We keep being asked for a water block for the big LGA4189 server processors, by people with dense racks who can't get 270 W out with air. It's the plain kind: no pump of its own. It sits in the customer's loop with a remote pump and radiator, and replaces the heat sink on the standard socket. Figure on 1,500 a year. The loop runs water with 25% propylene glycol at 1 l/min, up to 50 °C going in and up to 3.5 bar. I want the lid under 75 °C and the pressure drop under 0.3 bar. The rest of the loop is copper and brass, so nothing the water touches may corrode next to those. Two G1/4 ports on top, for fittings with 6 mm studs and up to 25 mm across.

The socket is a given. The lid is 50 x 70 mm on a 56.5 x 77.5 mm package. Four sprung M4 studs stand on a 57.6 x 97.6 mm pattern. Their nuts seat 7 mm above the lid and press with 747 to 1,557 N in total. The nuts are T30, up to 0.9 N·m. They have to stay with the block and ride up at least 2 mm, so it lies flat while they're tightened one by one. There are also four anti-tilt catches, 21.5 mm either side of the long centreline, starting 58 mm from the middle, undersides 1.5 mm above the lid. We need to hook under those by finger, 15 N at most, and stay hooked against 3 N.

Room is 135 x 85 mm, and 35 mm above the lid with the latches in any position, fittings aside. Keep it under 750 g, since the board carries it. A technician should be able to change a worn nut or latch without opening the wet side.

---

The brief sets two jobs that pull against each other. Water has to pass close to the lid in fine channels, and up to 1,557 N has to pass from four studs outside the lid to its middle. I want the load path to stay out of the water and the seals.

**Where the water goes**

The lid may be 25 K above the incoming coolant. At 1 l/min the coolant itself warms by 270 W / 65 W/K = 4 K, so about 20 K remains for everything else.

Milled channels come first to mind. With 1 mm slots and 1 mm walls over 52 mm I get 26 channels. With fins 2.8 mm high and 35 mm long that is 5,100 mm² of fin side. For fully developed flow the film alone takes about 28 K. Entry effects win some of that back, but leave no margin.

Skived copper fins, 0.3 mm thick at 0.6 mm pitch, give 86 channels and 16,900 mm² in the same space. At about 5,900 W/m²K and 80% fin efficiency the film takes 270/80 = 3 K. The 3 mm copper floor adds 1 K and a 0.05 mm layer of paste about 2 K. That makes about 10 K in all, and doubling it for heat concentrated under the die still passes.

Water could run from one side of the fins to the other, but then one side of the die always gets warmed coolant. I feed the middle instead, through a slot 1 mm wide and 51 mm long across the channels, and let the flow split both ways. Each path is then 17.5 mm long, at 0.12 m/s, and costs less than 0.01 bar. So the drop allows channels this narrow.

The slot sits in a 0.5 mm stainless plate that lies on the fin tips. A gap there would let water skip the channels, so an O-ring above the plate, squeezed from 1.5 to 1.15 mm, presses it down. The same ring parts the inlet gallery from the outlet moat. The plate's corners have different radii at the inlet and outlet sides, so it won't go in turned round.

Above that is the manifold, with the ports 33 mm apart. Aluminium would be light, but it may not be wet in a copper and brass loop. Making the whole upper body of brass is simple, but the outer shell alone is about 45 cm³: 380 g in brass against 120 g in aluminium, which takes the block to about 920 g. So I split it. A nickel-plated brass manifold holds the water, and a dry, anodised aluminium cover goes over it. The manifold's boss stands 0.3 mm proud of the cover, so fittings always seat on brass.

One 2 mm O-ring seals manifold to cold plate, in a groove 1.5 mm deep: 25% squeeze, set by metal meeting metal. Eight M3 screws stand outside it. At 3.5 bar they share 0.35 MPa x 3,700 mm² = 1,300 N, or about 160 N each. Their countersunk heads sit in the contact face, outside the lid.

**Getting 1,557 N past the water**

The nuts seat 7 mm above the lid. I make that up of 3 mm of cold plate and 4 mm of manifold rim, and put a frame level with the rim.

The cover could have ears of its own that reach the studs. In aluminium, at the same thickness, they would bend three times as far as steel. So the frame is separate, 4 mm S355, screwed under the cover by four M4 screws. The manifold's rim lies free in its opening. The load runs from nut to frame, through the M4 screws to the cover, and down through the rim into the cold plate.

Each nut brings 389 N, 13.3 mm outboard of its M4 screw. At the section through the screw hole 11 mm of width is left, so the stress is 389 x 13.3 / (11.1 x 4²/6) = 175 MPa, half of yield. At 3 mm it would be 311 MPa, too near 355. The frame's rails pry up against the cover. If they bear about 13 mm inboard, each screw sees 389 x 2 = 780 N, or 90 MPa in an M4.

**Four corners that must not tip**

The nut is the socket's standard PEEK service part. A moulded retainer holds its flange captive, with 2.5 mm to ride up.

For the latch, a rigid hook would need a pin and a spring. One bent loop of 1.3 mm stainless spring wire is hook, hinge, handle and spring together. Its pivot lies in a channel between retainer and frame, and a cranked foot hangs past the frame's end. Rocking the loop outward through 35° moves the foot about 4 mm, under the catch. If a catch pulls, the pivot bears on the steel frame.

The pivot sits 7 mm inboard of the stud. The same distance outboard, the locked loop would reach 48 mm from the centreline, past the 42.5 mm allowed. The loop must also pass over a lifted nut. The nut's far top edge is 21.7 mm from the pivot and the inside of the loop's bar is at 22.05 mm.

The outer leg is bent in 5° further than it sits, so it presses on the retainer. There it climbs a 28° ramp and drops behind a 62° flank, over which it must rise 0.7 mm to open.

A 55° flank would hold only 2.6 N with the worst tolerances and least friction, and 3 N is asked. The hold grows at least as the flank's tangent, so 62° gives 2.6 x 1.88/1.43 = 3.4 N. The round wire leaves the steeper flank 0.07 mm lower, out of 1.1 mm of spring travel if tolerances eat half of the 5°. That takes 6% back and leaves 3.2 N. Opening stiffens more, because friction counts for more on a steep flank: with friction up to 0.3, the 4 to 8 N of a 55° flank become 5 to 13 N.

**Making and assembling 1,500**

The cold plate is milled, skived and lapped, then nickel-plated, so nothing but the fins may stand above their root. Manifold and cover are milled, with round inside corners. Frame, jet plate and badge are laser-cut, and the frame's small holes are drilled. Retainers and wires come to 6,000 a year each, which suits moulding and a CNC bender. The retainer then needs draft and hollows that open downward. Nuts, rings and screws are bought.

1. Lay the cover top down and screw the frame to it.
2. Drop in the manifold, then both rings and the jet plate.
3. Lay on the cold plate and tighten the eight screws crosswise. Test with air at 5 bar.
4. Load each retainer with its wire and nut, set it on the frame and fix it with one screw from below.
5. Glue in the badge.

**Against the brief**

- Lid under 75 °C: about 60 °C by the sum above with 50 °C coolant; to be tested.
- Drop under 0.3 bar: the tightest feed passage is 22 mm², 0.74 m/s. Ten velocity heads there make 0.03 bar, plus the channels; to be tested.
- 3.5 bar: the copper floor sees about 50 MPa over the sealed span, fins ignored, and half-hard copper yields at 180 MPa or more. Strength met; tightness is tested on every block.
- Corrosion: met. Water touches nickel-plated copper and brass, stainless steel and EPDM.
- Ports: met, with 7 mm of full thread and 33 mm spacing. Long 12 mm studs won't fit.
- 747 to 1,557 N: the frame and its screws hold by the sums above; how evenly the cold plate presses on the lid is to be tested.
- Nuts: captive, 2.5 mm of rise, met. The bought nut's 0.9 N·m is to be tested.
- Size: met. 119.2 mm over the wire feet, 76 mm wide, and 31.2 mm above the lid as a loop passes upright.
- Mass: met, 660 g.
- Service: met. With the block off the socket, one screw frees a nut and its latch, and the wet side stays shut.
- Latch by finger under 15 N: I estimate 2 to 3 N to shut and 5 to 13 N to open; to be tested.
- Latch holds against 3 N: not shown yet. With the worst tolerances and least friction I estimate 3.2 N, too narrow a margin for an estimate; to be tested on both retainers before release. A higher ridge would hold better, but would stress the wire more. If the test falls short, the ridge must rise and that stress be worked out.

Two other weak spots remain. The foot has only about 0.1 mm of height to spare under the catch, and the pivot's channel lets the wire rise 0.2 mm, so the latch has to be tried on real sockets. Before that, the crank must be made longer, because a raised foot can strike the catch: by about 0.1 mm for that rise, plus the summed tolerances of wire, channel and catch. And the locked loop leaves 3.7 mm beside the nut's axis, so the driver's shank must stay under about 7 mm.

design.py (build123d, millimetres) builds the pieces and their assembly, and ends with product, the parts list, where each made piece names the folder of its shop programs. Its other words: bodies: what moves as one, the first standing still; joins: how the copies of a body hold; joints: a tree, each at 0 in the pose drawn; holds_by: the pair that keeps a setting, or hand, or load; flexible: thin and springy; stops: copies that meet at the end of a range; order: each copy with the way it comes from, and how far; show: about six seconds of the product at work; stands: false if it is held, hung or bolted down; mounted: what a wall, door or bench holds; prop: only held or worked on; bends: pressed aside as the other moves; part_of: the larger machine; carries: the load of its use; yearly: how many are made in a year; spec: the ratings, loads, sizes and flows of such a product; turn: leaves its place by turning; tools: tool points with their payload.

FILE: design.py
from math import cos, radians, tan

from build123d import *


# Socket
STUD_X, STUD_Y = 28.8, 48.8  # the nuts, on the bolster studs of socket LGA4189
PACKAGE, LID = (56.5, 77.5, 1.5), (50, 70, 3)  # LGA4189 processor

# Cold plate; the manifold's rim has the same outline, and lies free in the frame's opening
PLATE_W, PLATE_L, PLATE_CORNER, PLATE_T = 68, 87, 20, 3  # half-hard copper, its contact face lapped
FIN_T, FIN_PITCH, FIN_H, FIN_L, FINS = 0.3, 0.6, 2.8, 35, 87  # channels run along x
SCREW_D, SCREW_PITCH, SCREW_CORE, SCREW_CLEAR, SCREW_L = 3, 0.5, 2.5, 3.4, 12  # M3, through plate and rim into the cover
HEAD_D, HEAD_SUNK, KEY = 6.72, 0.25, 2  # ISO 10642 heads, sunk into the contact face outside the lid
PLATE_SCREWS = [(i * x, j * y) for x, y in [(29.5, 16), (12, 39)] for i in (-1, 1) for j in (-1, 1)]  # with thread locker

# Manifold and jet plate
BLOCK_H = 16.3  # 0.3 proud of the cover, so that a fitting always seats on the boss
RIM_H = 4  # the cover bears on the rim, and passes the socket's load into it
BODY_L, BODY_H, BODY_R = 71.4, 9, 12  # as wide as the boss
BOSS_W, BOSS_L, BOSS_CORNER, CORNER_R = 52.4, 19, 3.5, 3
PORT_X, PORT_MOUTH = 16.5, 14
PORT_D, PORT_PITCH, PORT_CORE, PORT_THREAD = 13.157, 1.337, 11.8, 9  # G1/4, ISO 228: 7 of full thread and a bottoming tap's lead
INLET_DEPTH = PORT_THREAD + 1.5 * PORT_PITCH
INLET_X, INLET_Y = -16, 2  # the round end of the gallery's branch opens the inlet's floor
ROOM_W, ROOM_L, ROOM_H = 46, 65, 3.5  # wet room round the fins; its wall holds the jet plate
ROOM_R = (9, 11)  # at the inlet and at the outlet: the jet plate won't go in turned round
GALLERY_W, GALLERY_L, GALLERY_R, GALLERY_H = 7, 52, 5, 6.5  # one level roof, which vents into the inlet
SEAL_CORD, SEAL_W, SEAL_FITTED, SEAL_OUT = 1.5, 2, 1.15, 2  # O-ring 46 x 1.5, squeezed 23%, presses the jet plate on the fins
CORD, GROOVE_W, GROOVE_H, GROOVE_OUT = 2, 2.6, 1.5, 2.5  # O-ring 70 x 2 against the groove's outer wall, squeezed 25%
JET_T, JET_PLAY, SLOT_W, SLOT_L, OUTLET_L = 0.5, 0.2, 1, 51, 15
PLAY, CUT_PLAY, EDGE, ROOT_R = 0.15, 0.3, 0.3, 0.5  # play beside milled and beside laser-cut edges

# Cover and badge
COVER_W, COVER_L, COVER_H, COVER_R, COVER_EDGE = 73.5, 93, 12, 2, 0.5
NOSE_W, SHOULDER_Y, COVER_CORNER, BEVEL = 30, 39.5, 6, 5
HOLLOW_H, COVER_THREAD, COVER_DRILL = 5.6, 8.2, 9.5
BADGE_D, BADGE_T, BADGE_Y, BADGE_DEPTH = 16, 1, -35.3, 1.4

# Frame
FRAME_W, FRAME_L, FRAME_T, FRAME_CORNER, FRAME_EDGE = 76, 109, 4, 3, 0.4
TONGUE_W, TONGUE_Y, NOTCH_W, NOTCH_Y, NOTCH_R, TIP_R = 32.5, 57, 4.5, 51.5, (2.5, 1), 0.5
LEDGE_W, LEDGE_Y = 3, 53.4  # carries the wire's pivot up to its crank
STUD_CLEAR, PEG_HOLE = 5.5, 2.2
BOLT_D, BOLT_PITCH, BOLT_CORE, BOLT_CLEAR, BOLT_L = 4, 0.7, 3.3, 4.5, 10  # M4, from below into the cover
BOLT_HEAD = (7.6, 2.2, 2.5)  # ISO 7380: across, high, key
COVER_SCREWS = [(i * 29, j * 35.5) for i in (-1, 1) for j in (-1, 1)]  # with thread locker

# Load nut, the socket's standard service part
NUT_D, NUT_H, FLANGE_D, FLANGE_H, NUT_DRAFT = 8, 17, 10.2, 2.5, 0.5
STUD_D, STUD_PITCH, STUD_THREAD, STUD_LEAD = 4, 0.7, 8.5, 5  # M4 bolster stud
NUT_FLOAT = 2.5  # its room to ride up on the stud's tip until it is tightened
MOUTH, RECESS_H = (6.8, 4.9, 0.25), 6  # across points, across flutes, radius of a point
T30, MOUTH_H = (5.7, 4.1, 0.45), 3  # the mouth narrows to a T30 socket, ISO 10664

# Anti-tilt wire; origin on the stud's axis and the frame's top, +x and +y toward the frame's corner
WIRE_D, BOW_R = 1.3, 5.5
WIRE_R = 2  # spring wire takes no tighter bend
LOOP_H = 22.7
BOW_FREE = 5  # degrees that the outer leg is bent in further than it sits on its post
PIVOT_X, PIVOT_Z, STUB_H = -7, 0.8, 1.55
INNER_Y, OUTER_Y, STUB_Y, CRANK_Y, FOOT_Y, CRANK_H = -7.2, 7.7, 3.6, 7, 10.8, 7.1
LEAN = 27  # of the loop, from upright: the foot hangs plumb, under the bolster's catch
LEAN_OPEN, LEAN_SHUT = -5, 30  # against the cover; against the retainer, clear of the driver

# Retainer; same origin
DRAFT, BASE_H, FENCE_H, WALL_H, COLLAR_H, POST_H = 1, 2.4, 4, 5, 6.4, 7
BASE_X, BASE_Y, BASE_R = (-8.9, 8.3), (-8.2, 5.4), 2
BORE_R, RING_R, NUB_R, NUB_Z = 5.35, 6.45, 4.5, FLANGE_H + NUT_FLOAT
RING_ARCS = [(105, 360, WALL_H), (105, 275, COLLAR_H), (12, 44, COLLAR_H)]  # from, to, height
NUBS = [(28, 2.6), (130, 1.4), (180, 1.4), (262, 1.4)]  # angle, width
BEARING_X, BEARING_Y, BEARING_BEVEL = -5, -1.5, 1.8
BACK_Y, STOP_END = -4.3, 1.5
POST_X, POST_Y, SILL, STOP_Y = (-7.5, -4.4, -1.2), 6.6, (0.2, 8.3), 6
RIDGE_H, RIDGE_Z, FLANK, RAMP = 0.7, 5.4, 62, 28  # detent: its steep flank wedges the locked leg against the stop
CHANNEL_W, CHANNEL_H, STUB_ROOM, END_PLAY = 1.7, 1.65, (2.75, 3.3), 0.6
CORED_Y, CORED_H = (-0.8, 2), 4  # hollow in the bearing
PEGS, PEG_D, PEG_H = [(6.3, 1.9), (5.5, -5.5)], 2, 3  # they locate it in the frame
FIXING, FIXING_BOSS, PILOT_D, PILOT_H = (-0.7, -7.1), 3.8, 1.6, 5  # one screw from below frees nut and wire for service
FIXING_D, FIXING_PITCH, FIXING_L, FIXING_HEAD = 2, 0.9, 8, (3.8, 1.6, 1.5)  # thread-forming
DIMPLE, DIMPLE_D = (6, 4.2), 1.7

# Heights in the product
PLATE_Z = PACKAGE[2] + LID[2]
RIM_Z = PLATE_Z + PLATE_T
DECK_Z = RIM_Z + RIM_H
FRAME_Z = DECK_Z - FRAME_T
JET_TOP = FIN_H + JET_T
CORNERS = [(1, 1), (-1, -1), (-1, 1), (1, -1)]  # in the order of tightening; the first two are right-handed
PEG_HOLES = [(i * (STUD_X + x), j * (STUD_Y + y)) for i, j in CORNERS for x, y in PEGS]
RETAINER_SCREWS = [(i * (STUD_X + FIXING[0]), j * (STUD_Y + FIXING[1])) for i, j in CORNERS]
ON_FLOOR = (Align.CENTER, Align.CENTER, Align.MIN)


def rounded(corners):
    """An outline through corners (x, y), or (x, y, radius)."""
    with BuildSketch(mode=Mode.PRIVATE) as outline:
        Polygon(*[c[:2] for c in corners], align=None)
        for x, y, radius in [c for c in corners if c[2:]]:
            fillet(outline.vertices().sort_by_distance((x, y))[0], radius)
    return outline.sketch


def quartered(corners):
    """An outline that is symmetric about both axes, from its first quarter."""
    half = corners + [(-x, y, r) for x, y, r in reversed(corners)]
    return rounded(half + [(-x, -y, r) for x, y, r in half])


def octagon(width, length, corner, play):
    x, y, cut = width / 2 + play, length / 2 + play, corner + play * (2 - 2**0.5)
    return quartered([(x, y - cut, CORNER_R + play), (x - cut, y, CORNER_R + play)])


def plate_outline(play=0):
    return octagon(PLATE_W, PLATE_L, PLATE_CORNER, play)


def body_outline(play=0):
    return quartered([(BOSS_W / 2 + play, BODY_L / 2 + play, BODY_R + play)])


def boss_outline(play=0):
    return octagon(BOSS_W, BOSS_L, BOSS_CORNER, play)


def room_outline(out=0):
    x, y, inlet, outlet = ROOM_W / 2 + out, ROOM_L / 2 + out, ROOM_R[0] + out, ROOM_R[1] + out
    return rounded([(x, -y, outlet), (x, y, outlet), (-x, y, inlet), (-x, -y, inlet)])


def gallery_outline(out=0):
    """The T of the gallery over the jet slot and its branch from the inlet."""
    width = GALLERY_W + 2 * out
    with BuildSketch(mode=Mode.PRIVATE) as gallery:
        SlotOverall(GALLERY_L + 2 * out, width, rotation=90)
        with Locations((INLET_X, INLET_Y)):
            Circle(width / 2)
            Rectangle(-INLET_X, width, align=(Align.MIN, Align.CENTER))
        fillet(gallery.vertices().sort_by_distance((-width / 2, INLET_Y))[:2], GALLERY_R - out)
    return gallery.sketch


def cover_outline():
    x, nose = COVER_W / 2, NOSE_W / 2
    return quartered([(x, SHOULDER_Y - COVER_CORNER, COVER_R), (x - COVER_CORNER, SHOULDER_Y, COVER_R),
                      (nose + COVER_L / 2 - SHOULDER_Y, SHOULDER_Y, CORNER_R), (nose, COVER_L / 2, COVER_R)])


def frame_outline():
    x, y, tongue, ledge = FRAME_W / 2, FRAME_L / 2, TONGUE_W / 2, TONGUE_W / 2 + NOTCH_W
    return quartered([(x, y - FRAME_CORNER, TIP_R), (x - FRAME_CORNER, y, TIP_R),
                      (ledge + LEDGE_W, y, TIP_R), (ledge + LEDGE_W, LEDGE_Y, TIP_R), (ledge, LEDGE_Y, TIP_R),
                      (ledge, NOTCH_Y, NOTCH_R[1]), (tongue, NOTCH_Y, NOTCH_R[0]), (tongue, TONGUE_Y, TIP_R)])


def make_cold_plate():
    with BuildPart() as plate:
        extrude(plate_outline(), PLATE_T)
        chamfer(plate.edges().group_by(Axis.Z)[0], EDGE)
        with Locations(*[Location((x, y, 0), (180, 0, 0)) for x, y in PLATE_SCREWS]):
            CounterSinkHole(SCREW_CLEAR / 2, HEAD_D / 2 + HEAD_SUNK, counter_sink_angle=90)
        with BuildSketch(Plane.XY.offset(PLATE_T)):
            with GridLocations(0, FIN_PITCH, 1, FINS):
                Rectangle(FIN_L, FIN_T)
        extrude(amount=FIN_H)
    return plate.part


def make_manifold():
    with BuildPart() as manifold:
        extrude(plate_outline(), RIM_H)
        extrude(body_outline(), BODY_H)
        extrude(boss_outline(), BLOCK_H)
        chamfer(manifold.edges().group_by(Axis.Z)[-1], EDGE)
        extrude(room_outline(), ROOM_H, mode=Mode.SUBTRACT)
        extrude(gallery_outline(), GALLERY_H, mode=Mode.SUBTRACT)
        groove = room_outline(GROOVE_OUT + GROOVE_W / 2) - room_outline(GROOVE_OUT - GROOVE_W / 2)
        extrude(groove, GROOVE_H, mode=Mode.SUBTRACT)
        inner_groove = gallery_outline(SEAL_OUT + SEAL_W / 2) - gallery_outline(SEAL_OUT - SEAL_W / 2)
        extrude(inner_groove, JET_TOP + SEAL_FITTED, mode=Mode.SUBTRACT)
        with Locations((-PORT_X, 0, BLOCK_H), (PORT_X, 0, BLOCK_H)):
            CounterSinkHole(PORT_D / 2, PORT_MOUTH / 2, PORT_THREAD, 90)
        with Locations((-PORT_X, 0, BLOCK_H)):  # inlet, with a floor
            Hole(PORT_CORE / 2, INLET_DEPTH)
        with Locations((PORT_X, 0)):  # outlet, open through the jet plate's notch
            Hole(PORT_CORE / 2)
        with Locations(*PLATE_SCREWS):
            Hole(SCREW_CLEAR / 2)
    return manifold.part


def make_jet_plate():
    with BuildPart() as jet:
        with BuildSketch():
            add(room_outline(-JET_PLAY))
            SlotOverall(SLOT_L, SLOT_W, rotation=90, mode=Mode.SUBTRACT)
            with Locations((FIN_L / 2, 0)):
                RectangleRounded(ROOM_W / 2, OUTLET_L, TIP_R, align=(Align.MIN, Align.CENTER), mode=Mode.SUBTRACT)
        extrude(amount=JET_T)
    return jet.part


def make_cover():
    with BuildPart() as cover:
        extrude(cover_outline(), COVER_H)
        chamfer(cover.edges().group_by(Axis.Z)[-1], COVER_EDGE)
        with BuildSketch(Plane.XZ):  # bevels along both sides
            with Locations((-COVER_W / 2, COVER_H), (COVER_W / 2, COVER_H)):
                RegularPolygon(BEVEL, 4)
        extrude(amount=COVER_L, both=True, mode=Mode.SUBTRACT)
        extrude(body_outline(CUT_PLAY), HOLLOW_H, mode=Mode.SUBTRACT)
        extrude(boss_outline(PLAY), COVER_H, mode=Mode.SUBTRACT)
        with Locations((0, BADGE_Y, COVER_H)):
            Hole(BADGE_D / 2 + CUT_PLAY, BADGE_DEPTH)
        chamfer(cover.faces().sort_by(Axis.Z)[-1].inner_wires().edges(), EDGE)
        for places, thread, core in ((PLATE_SCREWS, SCREW_D, SCREW_CORE), (COVER_SCREWS, BOLT_D, BOLT_CORE)):
            with Locations(*places):
                Hole(thread / 2, COVER_THREAD)
                Hole(core / 2, COVER_DRILL)
    return cover.part


def make_badge():
    with BuildPart() as badge:
        Cylinder(BADGE_D / 2, BADGE_T, align=ON_FLOOR)
    return badge.part


def make_frame():
    with BuildPart() as frame:
        extrude(frame_outline(), FRAME_T)
        chamfer(frame.edges().group_by(Axis.Z)[-1], FRAME_EDGE)
        extrude(plate_outline(CUT_PLAY), FRAME_T, mode=Mode.SUBTRACT)
        with GridLocations(2 * STUD_X, 2 * STUD_Y, 2, 2):
            Hole(STUD_CLEAR / 2)
        with Locations(*COVER_SCREWS):
            Hole(BOLT_CLEAR / 2)
        with Locations(*PEG_HOLES, *RETAINER_SCREWS):
            Hole(PEG_HOLE / 2)
    return frame.part


def six_lobes(points, flutes, radius, play=0):
    """A hexalobular outline of tangent arcs."""
    lobe, root = points / 2 + play - radius, flutes / 2 + play
    flute = (lobe**2 + root**2 - 3**0.5 * lobe * root - radius**2) / (2 * radius - 2 * root + 3**0.5 * lobe)
    turned = lambda point, angle: Vector(point).rotate(Axis.Z, angle)
    blend = Vector(lobe, 0) + (turned((root + flute, 0), 30) - Vector(lobe, 0)).normalized() * radius
    with BuildSketch(mode=Mode.PRIVATE) as lobes:
        with BuildLine():
            for a in range(0, 360, 60):
                ThreePointArc(turned((blend.X, -blend.Y), a), turned((lobe + radius, 0), a), turned(blend, a))
                ThreePointArc(turned(blend, a), turned((root, 0), a + 30), turned((blend.X, -blend.Y), a + 60))
        make_face()
    return lobes.sketch


def make_load_nut():
    slope = tan(radians(NUT_DRAFT))
    with BuildPart() as nut:
        with BuildSketch(Plane.XZ) as section:
            Polygon((STUD_LEAD / 2, 0), (FLANGE_D / 2, 0), (FLANGE_D / 2 - FLANGE_H * slope, FLANGE_H),
                    (NUT_D / 2 + (NUT_H - FLANGE_H) * slope, FLANGE_H), (NUT_D / 2, NUT_H), (0, NUT_H), (0, STUD_THREAD),
                    (STUD_D / 2, STUD_THREAD), (STUD_D / 2, (STUD_LEAD - STUD_D) / 2), align=None)
            fillet(section.vertices().sort_by_distance((NUT_D / 2, FLANGE_H))[0], ROOT_R)
        revolve(axis=Axis.Z)
        levels = [(0, six_lobes(*MOUTH)), (MOUTH_H, six_lobes(*T30, 2 * MOUTH_H * slope)), (RECESS_H, six_lobes(*T30))]
        loft([Pos(Z=NUT_H - depth) * lobes for depth, lobes in levels], ruled=True, mode=Mode.SUBTRACT)
    return nut.part


def wire_corners(hand):
    """Stub, outer leg, bar, inner leg, pivot, crank and foot: their square corners, and the radius at each."""
    loop = lambda y, up: Vector(PIVOT_X, hand * y, PIVOT_Z) + Vector(0, 0, up).rotate(Axis.Y, LEAN)
    foot = lambda y: Vector(PIVOT_X, hand * y, PIVOT_Z - CRANK_H)
    points = [loop(STUB_Y, STUB_H), loop(OUTER_Y, STUB_H), loop(OUTER_Y, LOOP_H), loop(INNER_Y, LOOP_H),
              loop(INNER_Y, 0), loop(CRANK_Y, 0), foot(CRANK_Y), foot(FOOT_Y)]
    return points, [WIRE_R, BOW_R, WIRE_R, WIRE_R, WIRE_R, WIRE_R]


def make_wire(hand):
    points, radii = wire_corners(hand)
    with BuildPart() as wire:
        with BuildLine() as path:
            here = points[0]
            for corner, after, radius in zip(points[1:], points[2:], radii):
                way = (corner - here).normalized()
                straight = Line(here, corner - way * radius)
                here = corner + (after - corner).normalized() * radius
                TangentArc(straight @ 1, here, tangent=way)
            Line(here, points[-1])
        with BuildSketch(Plane(points[0], z_dir=points[1] - points[0])):
            Circle(WIRE_D / 2)
        sweep(path=path.wire())
    return wire.part


def make_right_wire():
    return make_wire(1)


def make_left_wire():
    return make_wire(-1)


def locked_x(height, out=0):
    """Where a line that runs this far outside the locked leg's axis passes a height."""
    return PIVOT_X + (height - PIVOT_Z) * tan(radians(LEAN_SHUT)) + out / cos(radians(LEAN_SHUT))


def crest(height):
    """The detent's crest runs along the locked leg, with the flank tangent to the wire."""
    out = WIRE_D / 2 * tan(radians(FLANK / 2)) + RIDGE_H / tan(radians(FLANK))
    return Vector(locked_x(height, -out), OUTER_Y - WIRE_D / 2 + RIDGE_H, height)


def ridge():
    tip = crest(RIDGE_Z)
    deep = tip.Y - POST_Y + EDGE
    flank = Vector(deep / tan(radians(FLANK)) / cos(radians(LEAN_SHUT)), -deep)
    ramp = Vector(-deep / tan(radians(RAMP)), -deep)
    along = crest(POST_H) - tip
    return Solid.extrude(Face(Wire.make_polygon([tip, tip + ramp, tip + flank])), along)


def drafted(corners, height):
    with BuildPart(mode=Mode.PRIVATE) as prism:
        extrude(rounded(corners), height, dir=(0, 0, 1), taper=DRAFT)
    return prism.part


def drafted_box(x0, x1, y0, y1, height):
    return drafted([(x0, y0), (x1, y0), (x1, y1), (x0, y1)], height)


def retainer_rooms():
    """What is hollowed from below: the flange's bore, the screw's pilot, and the rooms of the wire's pivot, bends, stub, crank and locked leg."""
    slope = tan(radians(DRAFT))
    with BuildPart(mode=Mode.PRIVATE) as rooms:
        add(drafted_box(POST_X[0], locked_x(POST_H, WIRE_D / 2) + POST_H * slope, POST_Y - 2 * POST_H * slope, OUTER_Y + 1, POST_H))
        split(bisect_by=Plane(crest(RIDGE_Z), z_dir=Vector(1, 0, 0).rotate(Axis.Y, LEAN_SHUT)))
        Cone(BORE_R, BORE_R - NUB_Z * slope, NUB_Z, align=ON_FLOOR)
        side = PIVOT_X - CHANNEL_W / 2
        add(drafted_box(side, side + CHANNEL_W, INNER_Y, OUTER_Y, CHANNEL_H))
        add(drafted_box(side, side + CHANNEL_W, *CORED_Y, CORED_H))
        add(drafted_box(side, BEARING_X, INNER_Y, INNER_Y + WIRE_R, PIVOT_Z + WIRE_R))
        add(drafted_box(side, side + STUB_ROOM[0], STUB_Y - END_PLAY, OUTER_Y, STUB_ROOM[1]))
        add(drafted_box(BASE_X[0] - 1, POST_X[1], BASE_Y[1], OUTER_Y + 1, RIDGE_Z))
        with Locations(FIXING):
            Cylinder(PILOT_D / 2, PILOT_H, align=ON_FLOOR)
    return rooms.part


def make_right_retainer():
    (x0, x1), (y0, y1), slope = BASE_X, BASE_Y, tan(radians(DRAFT))
    cheek, stop = INNER_Y + WIRE_D / 2, locked_x(WALL_H, WIRE_D / 2) - WALL_H * slope  # the inner leg runs on one and meets the other
    back = [(x0, cheek), (stop, cheek, ROOT_R), (stop, y0)]
    with BuildPart() as retainer:
        add(drafted([*back, (x1, y0, BASE_R), (x1, y1), (SILL[0], y1), SILL, (BEARING_X, SILL[1]), (BEARING_X, y1), (x0, y1)], BASE_H))
        Cone(RING_R, RING_R - BASE_H * slope, BASE_H, align=ON_FLOOR)
        for start, end, height in RING_ARCS:  # collar round the nut
            Cone(RING_R, RING_R - height * slope, height, end - start, rotation=(0, 0, start), align=(None, None, Align.MIN))
        add(drafted_box(x0, PIVOT_X - CHANNEL_W / 2, cheek, y1, FENCE_H))  # fence beside the pivot
        add(drafted([*back, (STOP_END, y0), (STOP_END, BACK_Y), (x0, BACK_Y)], WALL_H))  # guide and stop of the inner leg
        with Locations(FIXING):
            Cone(FIXING_BOSS / 2, FIXING_BOSS / 2 - COLLAR_H * slope, COLLAR_H, align=ON_FLOOR)
        bearing = drafted_box(x0, BEARING_X, BEARING_Y, y1, COLLAR_H)
        add(bearing.chamfer(BEARING_BEVEL, None, [bearing.edges().group_by(Axis.Z)[-1].sort_by(Axis.X)[0]]))
        add(drafted_box(POST_X[0], POST_X[2], STUB_Y, POST_Y, POST_H))  # detent post
        add(drafted_box(locked_x(POST_H), SILL[0], STOP_Y, SILL[1], POST_H))  # stop of the outer leg
        with Locations((0, 0, NUB_Z)):
            Cone(BORE_R - NUB_Z * slope, BORE_R + (POST_H - 2 * NUB_Z) * slope, POST_H - NUB_Z, align=ON_FLOOR, mode=Mode.SUBTRACT)
            for angle, width in NUBS:  # nubs over the nut's flange
                add(drafted_box(NUB_R, (BORE_R + RING_R) / 2, -width / 2, width / 2, COLLAR_H - NUB_Z), rotation=(0, 0, angle))
        add(retainer_rooms(), mode=Mode.SUBTRACT)
        add(ridge())
        with Locations((*DIMPLE, BASE_H)):
            Hole(DIMPLE_D / 2, EDGE)
        with Locations(*PEGS):
            Cylinder(PEG_D / 2, PEG_H, align=(Align.CENTER, Align.CENTER, Align.MAX))
        chamfer(retainer.edges().group_by(Axis.Z)[0], EDGE)
    return retainer.part


def make_left_retainer():
    return make_right_retainer().mirror(Plane.XZ)


def laid_ring(outline, cord):
    """An O-ring as it lies in its groove."""
    path = outline.wire()
    with BuildPart() as ring:
        with BuildSketch(Plane(path @ 0, z_dir=path % 0)):
            Circle(cord / 2)
        sweep(path=path)
    return ring.part


def make_o_ring():
    return laid_ring(room_outline(GROOVE_OUT), CORD)

def make_inner_seal():
    return laid_ring(gallery_outline(SEAL_OUT), SEAL_CORD)

def socket_screw(d, length, head, key):
    """A screw from the (r, z) of its head, outward and up."""
    top = head[-1][1]
    with BuildPart() as screw:
        with BuildSketch(Plane.XZ):
            Polygon((0, top), (0, -length), (d / 2 - EDGE, -length), (d / 2, EDGE - length), *head, align=None)
        revolve(axis=Axis.Z)
        with BuildSketch(Plane.XY.offset(top)):
            RegularPolygon(key / 2, 6, major_radius=False)
        extrude(amount=-0.6 * key, mode=Mode.SUBTRACT)
    return screw.part


def button_screw(d, length, across, high, key):
    dome = [(d / 2, 0), (across / 2, 0), (across / 2, 0.15 * high), (0.45 * across, 0.4 * high), (0.65 * key, high)]
    return socket_screw(d, length, dome, key)


def make_plate_screw():
    return socket_screw(SCREW_D, SCREW_L, [(SCREW_D / 2, (SCREW_D - HEAD_D) / 2), (HEAD_D / 2, 0)], KEY)


def make_cover_screw():
    return button_screw(BOLT_D, BOLT_L, *BOLT_HEAD)


def make_retainer_screw():
    return button_screw(FIXING_D, FIXING_L, *FIXING_HEAD)


def make_processor():
    with BuildPart() as processor:
        Box(*PACKAGE, align=ON_FLOOR)
        with Locations((0, 0, PACKAGE[2])):
            Box(*LID, align=ON_FLOOR)
    return processor.part


if __name__ == "__main__":
    plate_screw, cover_screw, retainer_screw, nut = make_plate_screw(), make_cover_screw(), make_retainer_screw(), make_load_nut()
    right_retainer, left_retainer = make_right_retainer(), make_left_retainer()
    right_wire, left_wire = make_right_wire(), make_left_wire()
    studs = [Location((i * STUD_X, j * STUD_Y, DECK_Z), (0, 0, 90 - 90 * i)) for i, j in CORNERS]
    assembly = Compound(children=[
        Location((0, 0, PLATE_Z)) * make_cold_plate(),  # Cold plate-1
        Location((0, 0, RIM_Z)) * make_manifold(),  # Manifold-1
        Location((0, 0, RIM_Z + FIN_H)) * make_jet_plate(),  # Jet plate-1
        Location((0, 0, RIM_Z + JET_TOP + SEAL_FITTED / 2)) * make_inner_seal(),  # Inner seal-1
        Location((0, 0, RIM_Z + GROOVE_H / 2)) * make_o_ring(),  # O-ring-1
        Location((0, 0, FRAME_Z)) * make_frame(),  # Frame-1
        Location((0, 0, DECK_Z)) * make_cover(),  # Cover-1
        Location((0, BADGE_Y, DECK_Z + COVER_H - BADGE_DEPTH)) * make_badge(),  # Badge-1
        *[Location((x, y, PLATE_Z + HEAD_SUNK), (180, 0, 0)) * plate_screw for x, y in PLATE_SCREWS],  # Plate screw
        *[Location((x, y, FRAME_Z), (180, 0, 0)) * cover_screw for x, y in COVER_SCREWS],  # Cover screw
        *[Location((x, y, FRAME_Z), (180, 0, 0)) * retainer_screw for x, y in RETAINER_SCREWS],  # Retainer screw
        *[stud * right_retainer for stud in studs[:2]],  # Right retainer
        *[stud * left_retainer for stud in studs[2:]],  # Left retainer
        *[stud * right_wire for stud in studs[:2]],  # Right wire
        *[stud * left_wire for stud in studs[2:]],  # Left wire
        *[stud * nut for stud in studs],  # Load nut
        Location((0, 0, 0)) * make_processor(),  # Processor-1
    ])

NUMBERS = range(1, len(CORNERS) + 1)
HANDS = ["Right {}-1", "Right {}-2", "Left {}-1", "Left {}-2"]
WIRES, RETAINERS = [h.format("wire") for h in HANDS], [h.format("retainer") for h in HANDS]
NUTS = [f"Load nut-{n}" for n in NUMBERS]
PIVOTS = [{"at": [i * (STUD_X + PIVOT_X), j * STUD_Y, DECK_Z + PIVOT_Z], "axis": [0, i, 0]} for i, j in CORNERS]
OPEN, SHUT = LEAN_OPEN - LEAN, LEAN_SHUT - LEAN
BAR, MOUTH_Z = 3.5, RIM_Z + BLOCK_H - PORT_THREAD / 2

product = {
    "name": "Server CPU water block",
    "yearly": 1500,
    "part_of": "server with an LGA4189 socket",
    "pieces": {
        "Cold plate": {"folder": "cold_plate", "material": "copper", "finish": "nickel"},
        "Manifold": {"folder": "manifold", "material": "brass C360", "finish": "#433e40 nickel"},  # black nickel
        "Jet plate": {"folder": "jet_plate", "material": "stainless steel 304", "finish": "#504c4d stainless steel"},
        "Frame": {"folder": "frame", "material": "structural steel S355", "finish": "#282829 nickel"},  # black nickel, on which nuts and wires turn
        "Cover": {"folder": "cover", "material": "aluminium 6061-T6", "finish": "#2c2c2d anodised"},
        "Badge": {"folder": "badge", "material": "aluminium 5052-H32", "finish": "#3e3e40 anodised"},
        "Right retainer": {"folder": "right_retainer", "material": "PA6-GF30", "finish": "black plastic"},
        "Left retainer": {"folder": "left_retainer", "material": "PA6-GF30", "finish": "black plastic"},
        "Right wire": {"folder": "right_wire", "material": "stainless spring steel 301", "finish": "stainless steel", "flexible": True},
        "Left wire": {"folder": "left_wire", "material": "stainless spring steel 301", "finish": "stainless steel", "flexible": True},
        "Load nut": {"bought": "LGA4189 heat sink nut, PEEK, M4, Torx T30", "material": "PEEK", "finish": "#f7e2d6 plastic", "grams": 1,
                     "threads": [{"male": False, "d": STUD_D, "pitch": STUD_PITCH, "from": [0, 0, 0], "to": [0, 0, STUD_THREAD]}]},
        "O-ring": {"bought": "O-ring 70 x 2 EPDM 70", "material": "rubber EPDM", "finish": "black rubber"},
        "Inner seal": {"bought": "O-ring 46 x 1.5 EPDM 70", "material": "rubber EPDM", "finish": "black rubber"},
        "Plate screw": {"bought": f"ISO10642 M3x{SCREW_L}", "material": "stainless steel 304", "finish": "stainless steel"},
        "Cover screw": {"bought": f"ISO7380 M4x{BOLT_L}", "material": "stainless steel 304", "finish": "stainless steel"},
        "Retainer screw": {"bought": f"thread-forming screw for plastics {FIXING_D} x {FIXING_L}", "material": "stainless steel 304", "finish": "stainless steel",
                           "threads": [{"male": True, "d": FIXING_D, "pitch": -FIXING_PITCH, "from": [0, 0, 0], "to": [0, 0, -FIXING_L]}]},
        "Processor": {"bought": "LGA4189 processor 270 W", "prop": True, "finish": "nickel", "grams": 110},
    },
    "bodies": {
        "block": ["Cold plate-1"],
        **{f"wire {n}": [wire] for n, wire in zip(NUMBERS, WIRES)},
        **{f"nut {n}": [nut] for n, nut in zip(NUMBERS, NUTS)},
    },
    "joins": [["Badge-1", "Cover-1", "glue"],
              ["Cold plate-1", "Processor-1", "rests"]],  # on paste, and pressed down by the socket's sprung studs
    "joints": [
        *[{"name": f"latch {n}", "type": "hinge", "on": "block", "moves": f"wire {n}", **pivot, "range": [OPEN, SHUT],
           "holds_by": [wire, retainer]} for n, pivot, wire, retainer in zip(NUMBERS, PIVOTS, WIRES, RETAINERS)],
        # Each nut turns and floats in its retainer: the socket's stud lifts it, and its thread draws it down on the frame
        *[{"name": f"tighten {n}", "type": "turn-slide", "on": "block", "moves": f"nut {n}", "at": [i * STUD_X, j * STUD_Y, DECK_Z],
           "axis": [0, 0, -1], "range": [-NUT_FLOAT, 0]} for n, (i, j) in zip(NUMBERS, CORNERS)],
    ],
    "stops": [
        *[{"joint": f"latch {n}", "at": end, "between": [wire, stop]}
          for n, wire, retainer in zip(NUMBERS, WIRES, RETAINERS) for end, stop in ((OPEN, "Cover-1"), (SHUT, retainer))],
        *[{"joint": f"tighten {n}.slide", "at": end, "between": [nut, stop]}
          for n, nut, retainer in zip(NUMBERS, NUTS, RETAINERS) for end, stop in ((-NUT_FLOAT, retainer), (0, "Frame-1"))],
    ],
    "bends": [[wire, retainer] for wire, retainer in zip(WIRES, RETAINERS)],
    "order": [
        {"put": ["Cover-1"]},
        {"put": ["Frame-1"], "from": [0, 0, -1], "travel": 10},
        {"put": [f"Cover screw-{n}" for n in NUMBERS], "from": [0, 0, -1], "travel": 15},
        {"put": ["Manifold-1"], "from": [0, 0, -1], "travel": 25},
        {"put": ["O-ring-1", "Inner seal-1"], "from": [0, 0, -1], "travel": 10},
        {"put": ["Jet plate-1"], "from": [0, 0, -1], "travel": 10},
        {"put": ["Cold plate-1"], "from": [0, 0, -1], "travel": 10},
        {"put": [f"Plate screw-{n + 1}" for n in range(len(PLATE_SCREWS))], "from": [0, 0, -1], "travel": 20},
        *[{"group": f"corner {n}", "steps": [
            {"put": [retainer]},
            {"put": [wire], "turn": {**pivot, "angle": -LEAN}, "path": [[0, 0, -4], [-25 * i, 0, 0]]},  # with its legs spread
            {"put": [nut], "from": [0, 0, -1], "travel": 25}]}
          for n, (i, j), pivot, retainer, wire, nut in zip(NUMBERS, CORNERS, PIVOTS, RETAINERS, WIRES, NUTS)],
        *[{"put": [f"@corner {n}"], "from": [0, 0, 1], "travel": 30} for n in NUMBERS],
        {"put": [f"Retainer screw-{n}" for n in NUMBERS], "from": [0, 0, -1], "travel": 15},
        {"put": ["Badge-1"], "from": [0, 0, 1], "travel": 10},
        {"put": ["Processor-1"], "from": [0, 0, -1], "travel": 15},  # by the fitter, in the socket's carrier
    ],
    "show": [
        {"move": {f"tighten {n}.slide": -NUT_FLOAT for n in NUMBERS}, "seconds": 0.5},
        {"move": {f"latch {n}": OPEN for n in NUMBERS}, "seconds": 1},
        {"move": {f"latch {n}": SHUT for n in NUMBERS}, "seconds": 1},
        *[{"move": {f"tighten {n}.slide": 0, f"tighten {n}.turn": 360 * NUT_FLOAT / STUD_PITCH}, "seconds": 1} for n in NUMBERS],
    ],
    "carries": [{"on": NUTS, "newtons": 1557}],
    "stands": False,
    "mounted": ["Processor-1"],
    "spec": {
        "watts": 270,
        "size": [FRAME_W, 2 * (STUD_Y + FOOT_Y), None],
        "grams": 660,
        "loads": [{"in": "Manifold-1", "bar": BAR}, {"joint": "tighten 1.turn", "newton_metres": 0.9}],
        "mates": [["Manifold-1", "G1/4"], ["Load nut-1", "M4"]],
        "swap": {"pull": [0, 0, 1], "grip": "Cover-1", "release": "latch 1", "tools": True, "undo": NUTS},  # all four latches free it
        "loop": {"of": "PG25", "lpm": 1, "bar": BAR, "drop_bar": 0.3},
        "flows": [{"of": "PG25", "bar": BAR, "in": [-PORT_X, 0, MOUTH_Z], "out": [PORT_X, 0, MOUTH_Z], "bore": 4}],
    },
}
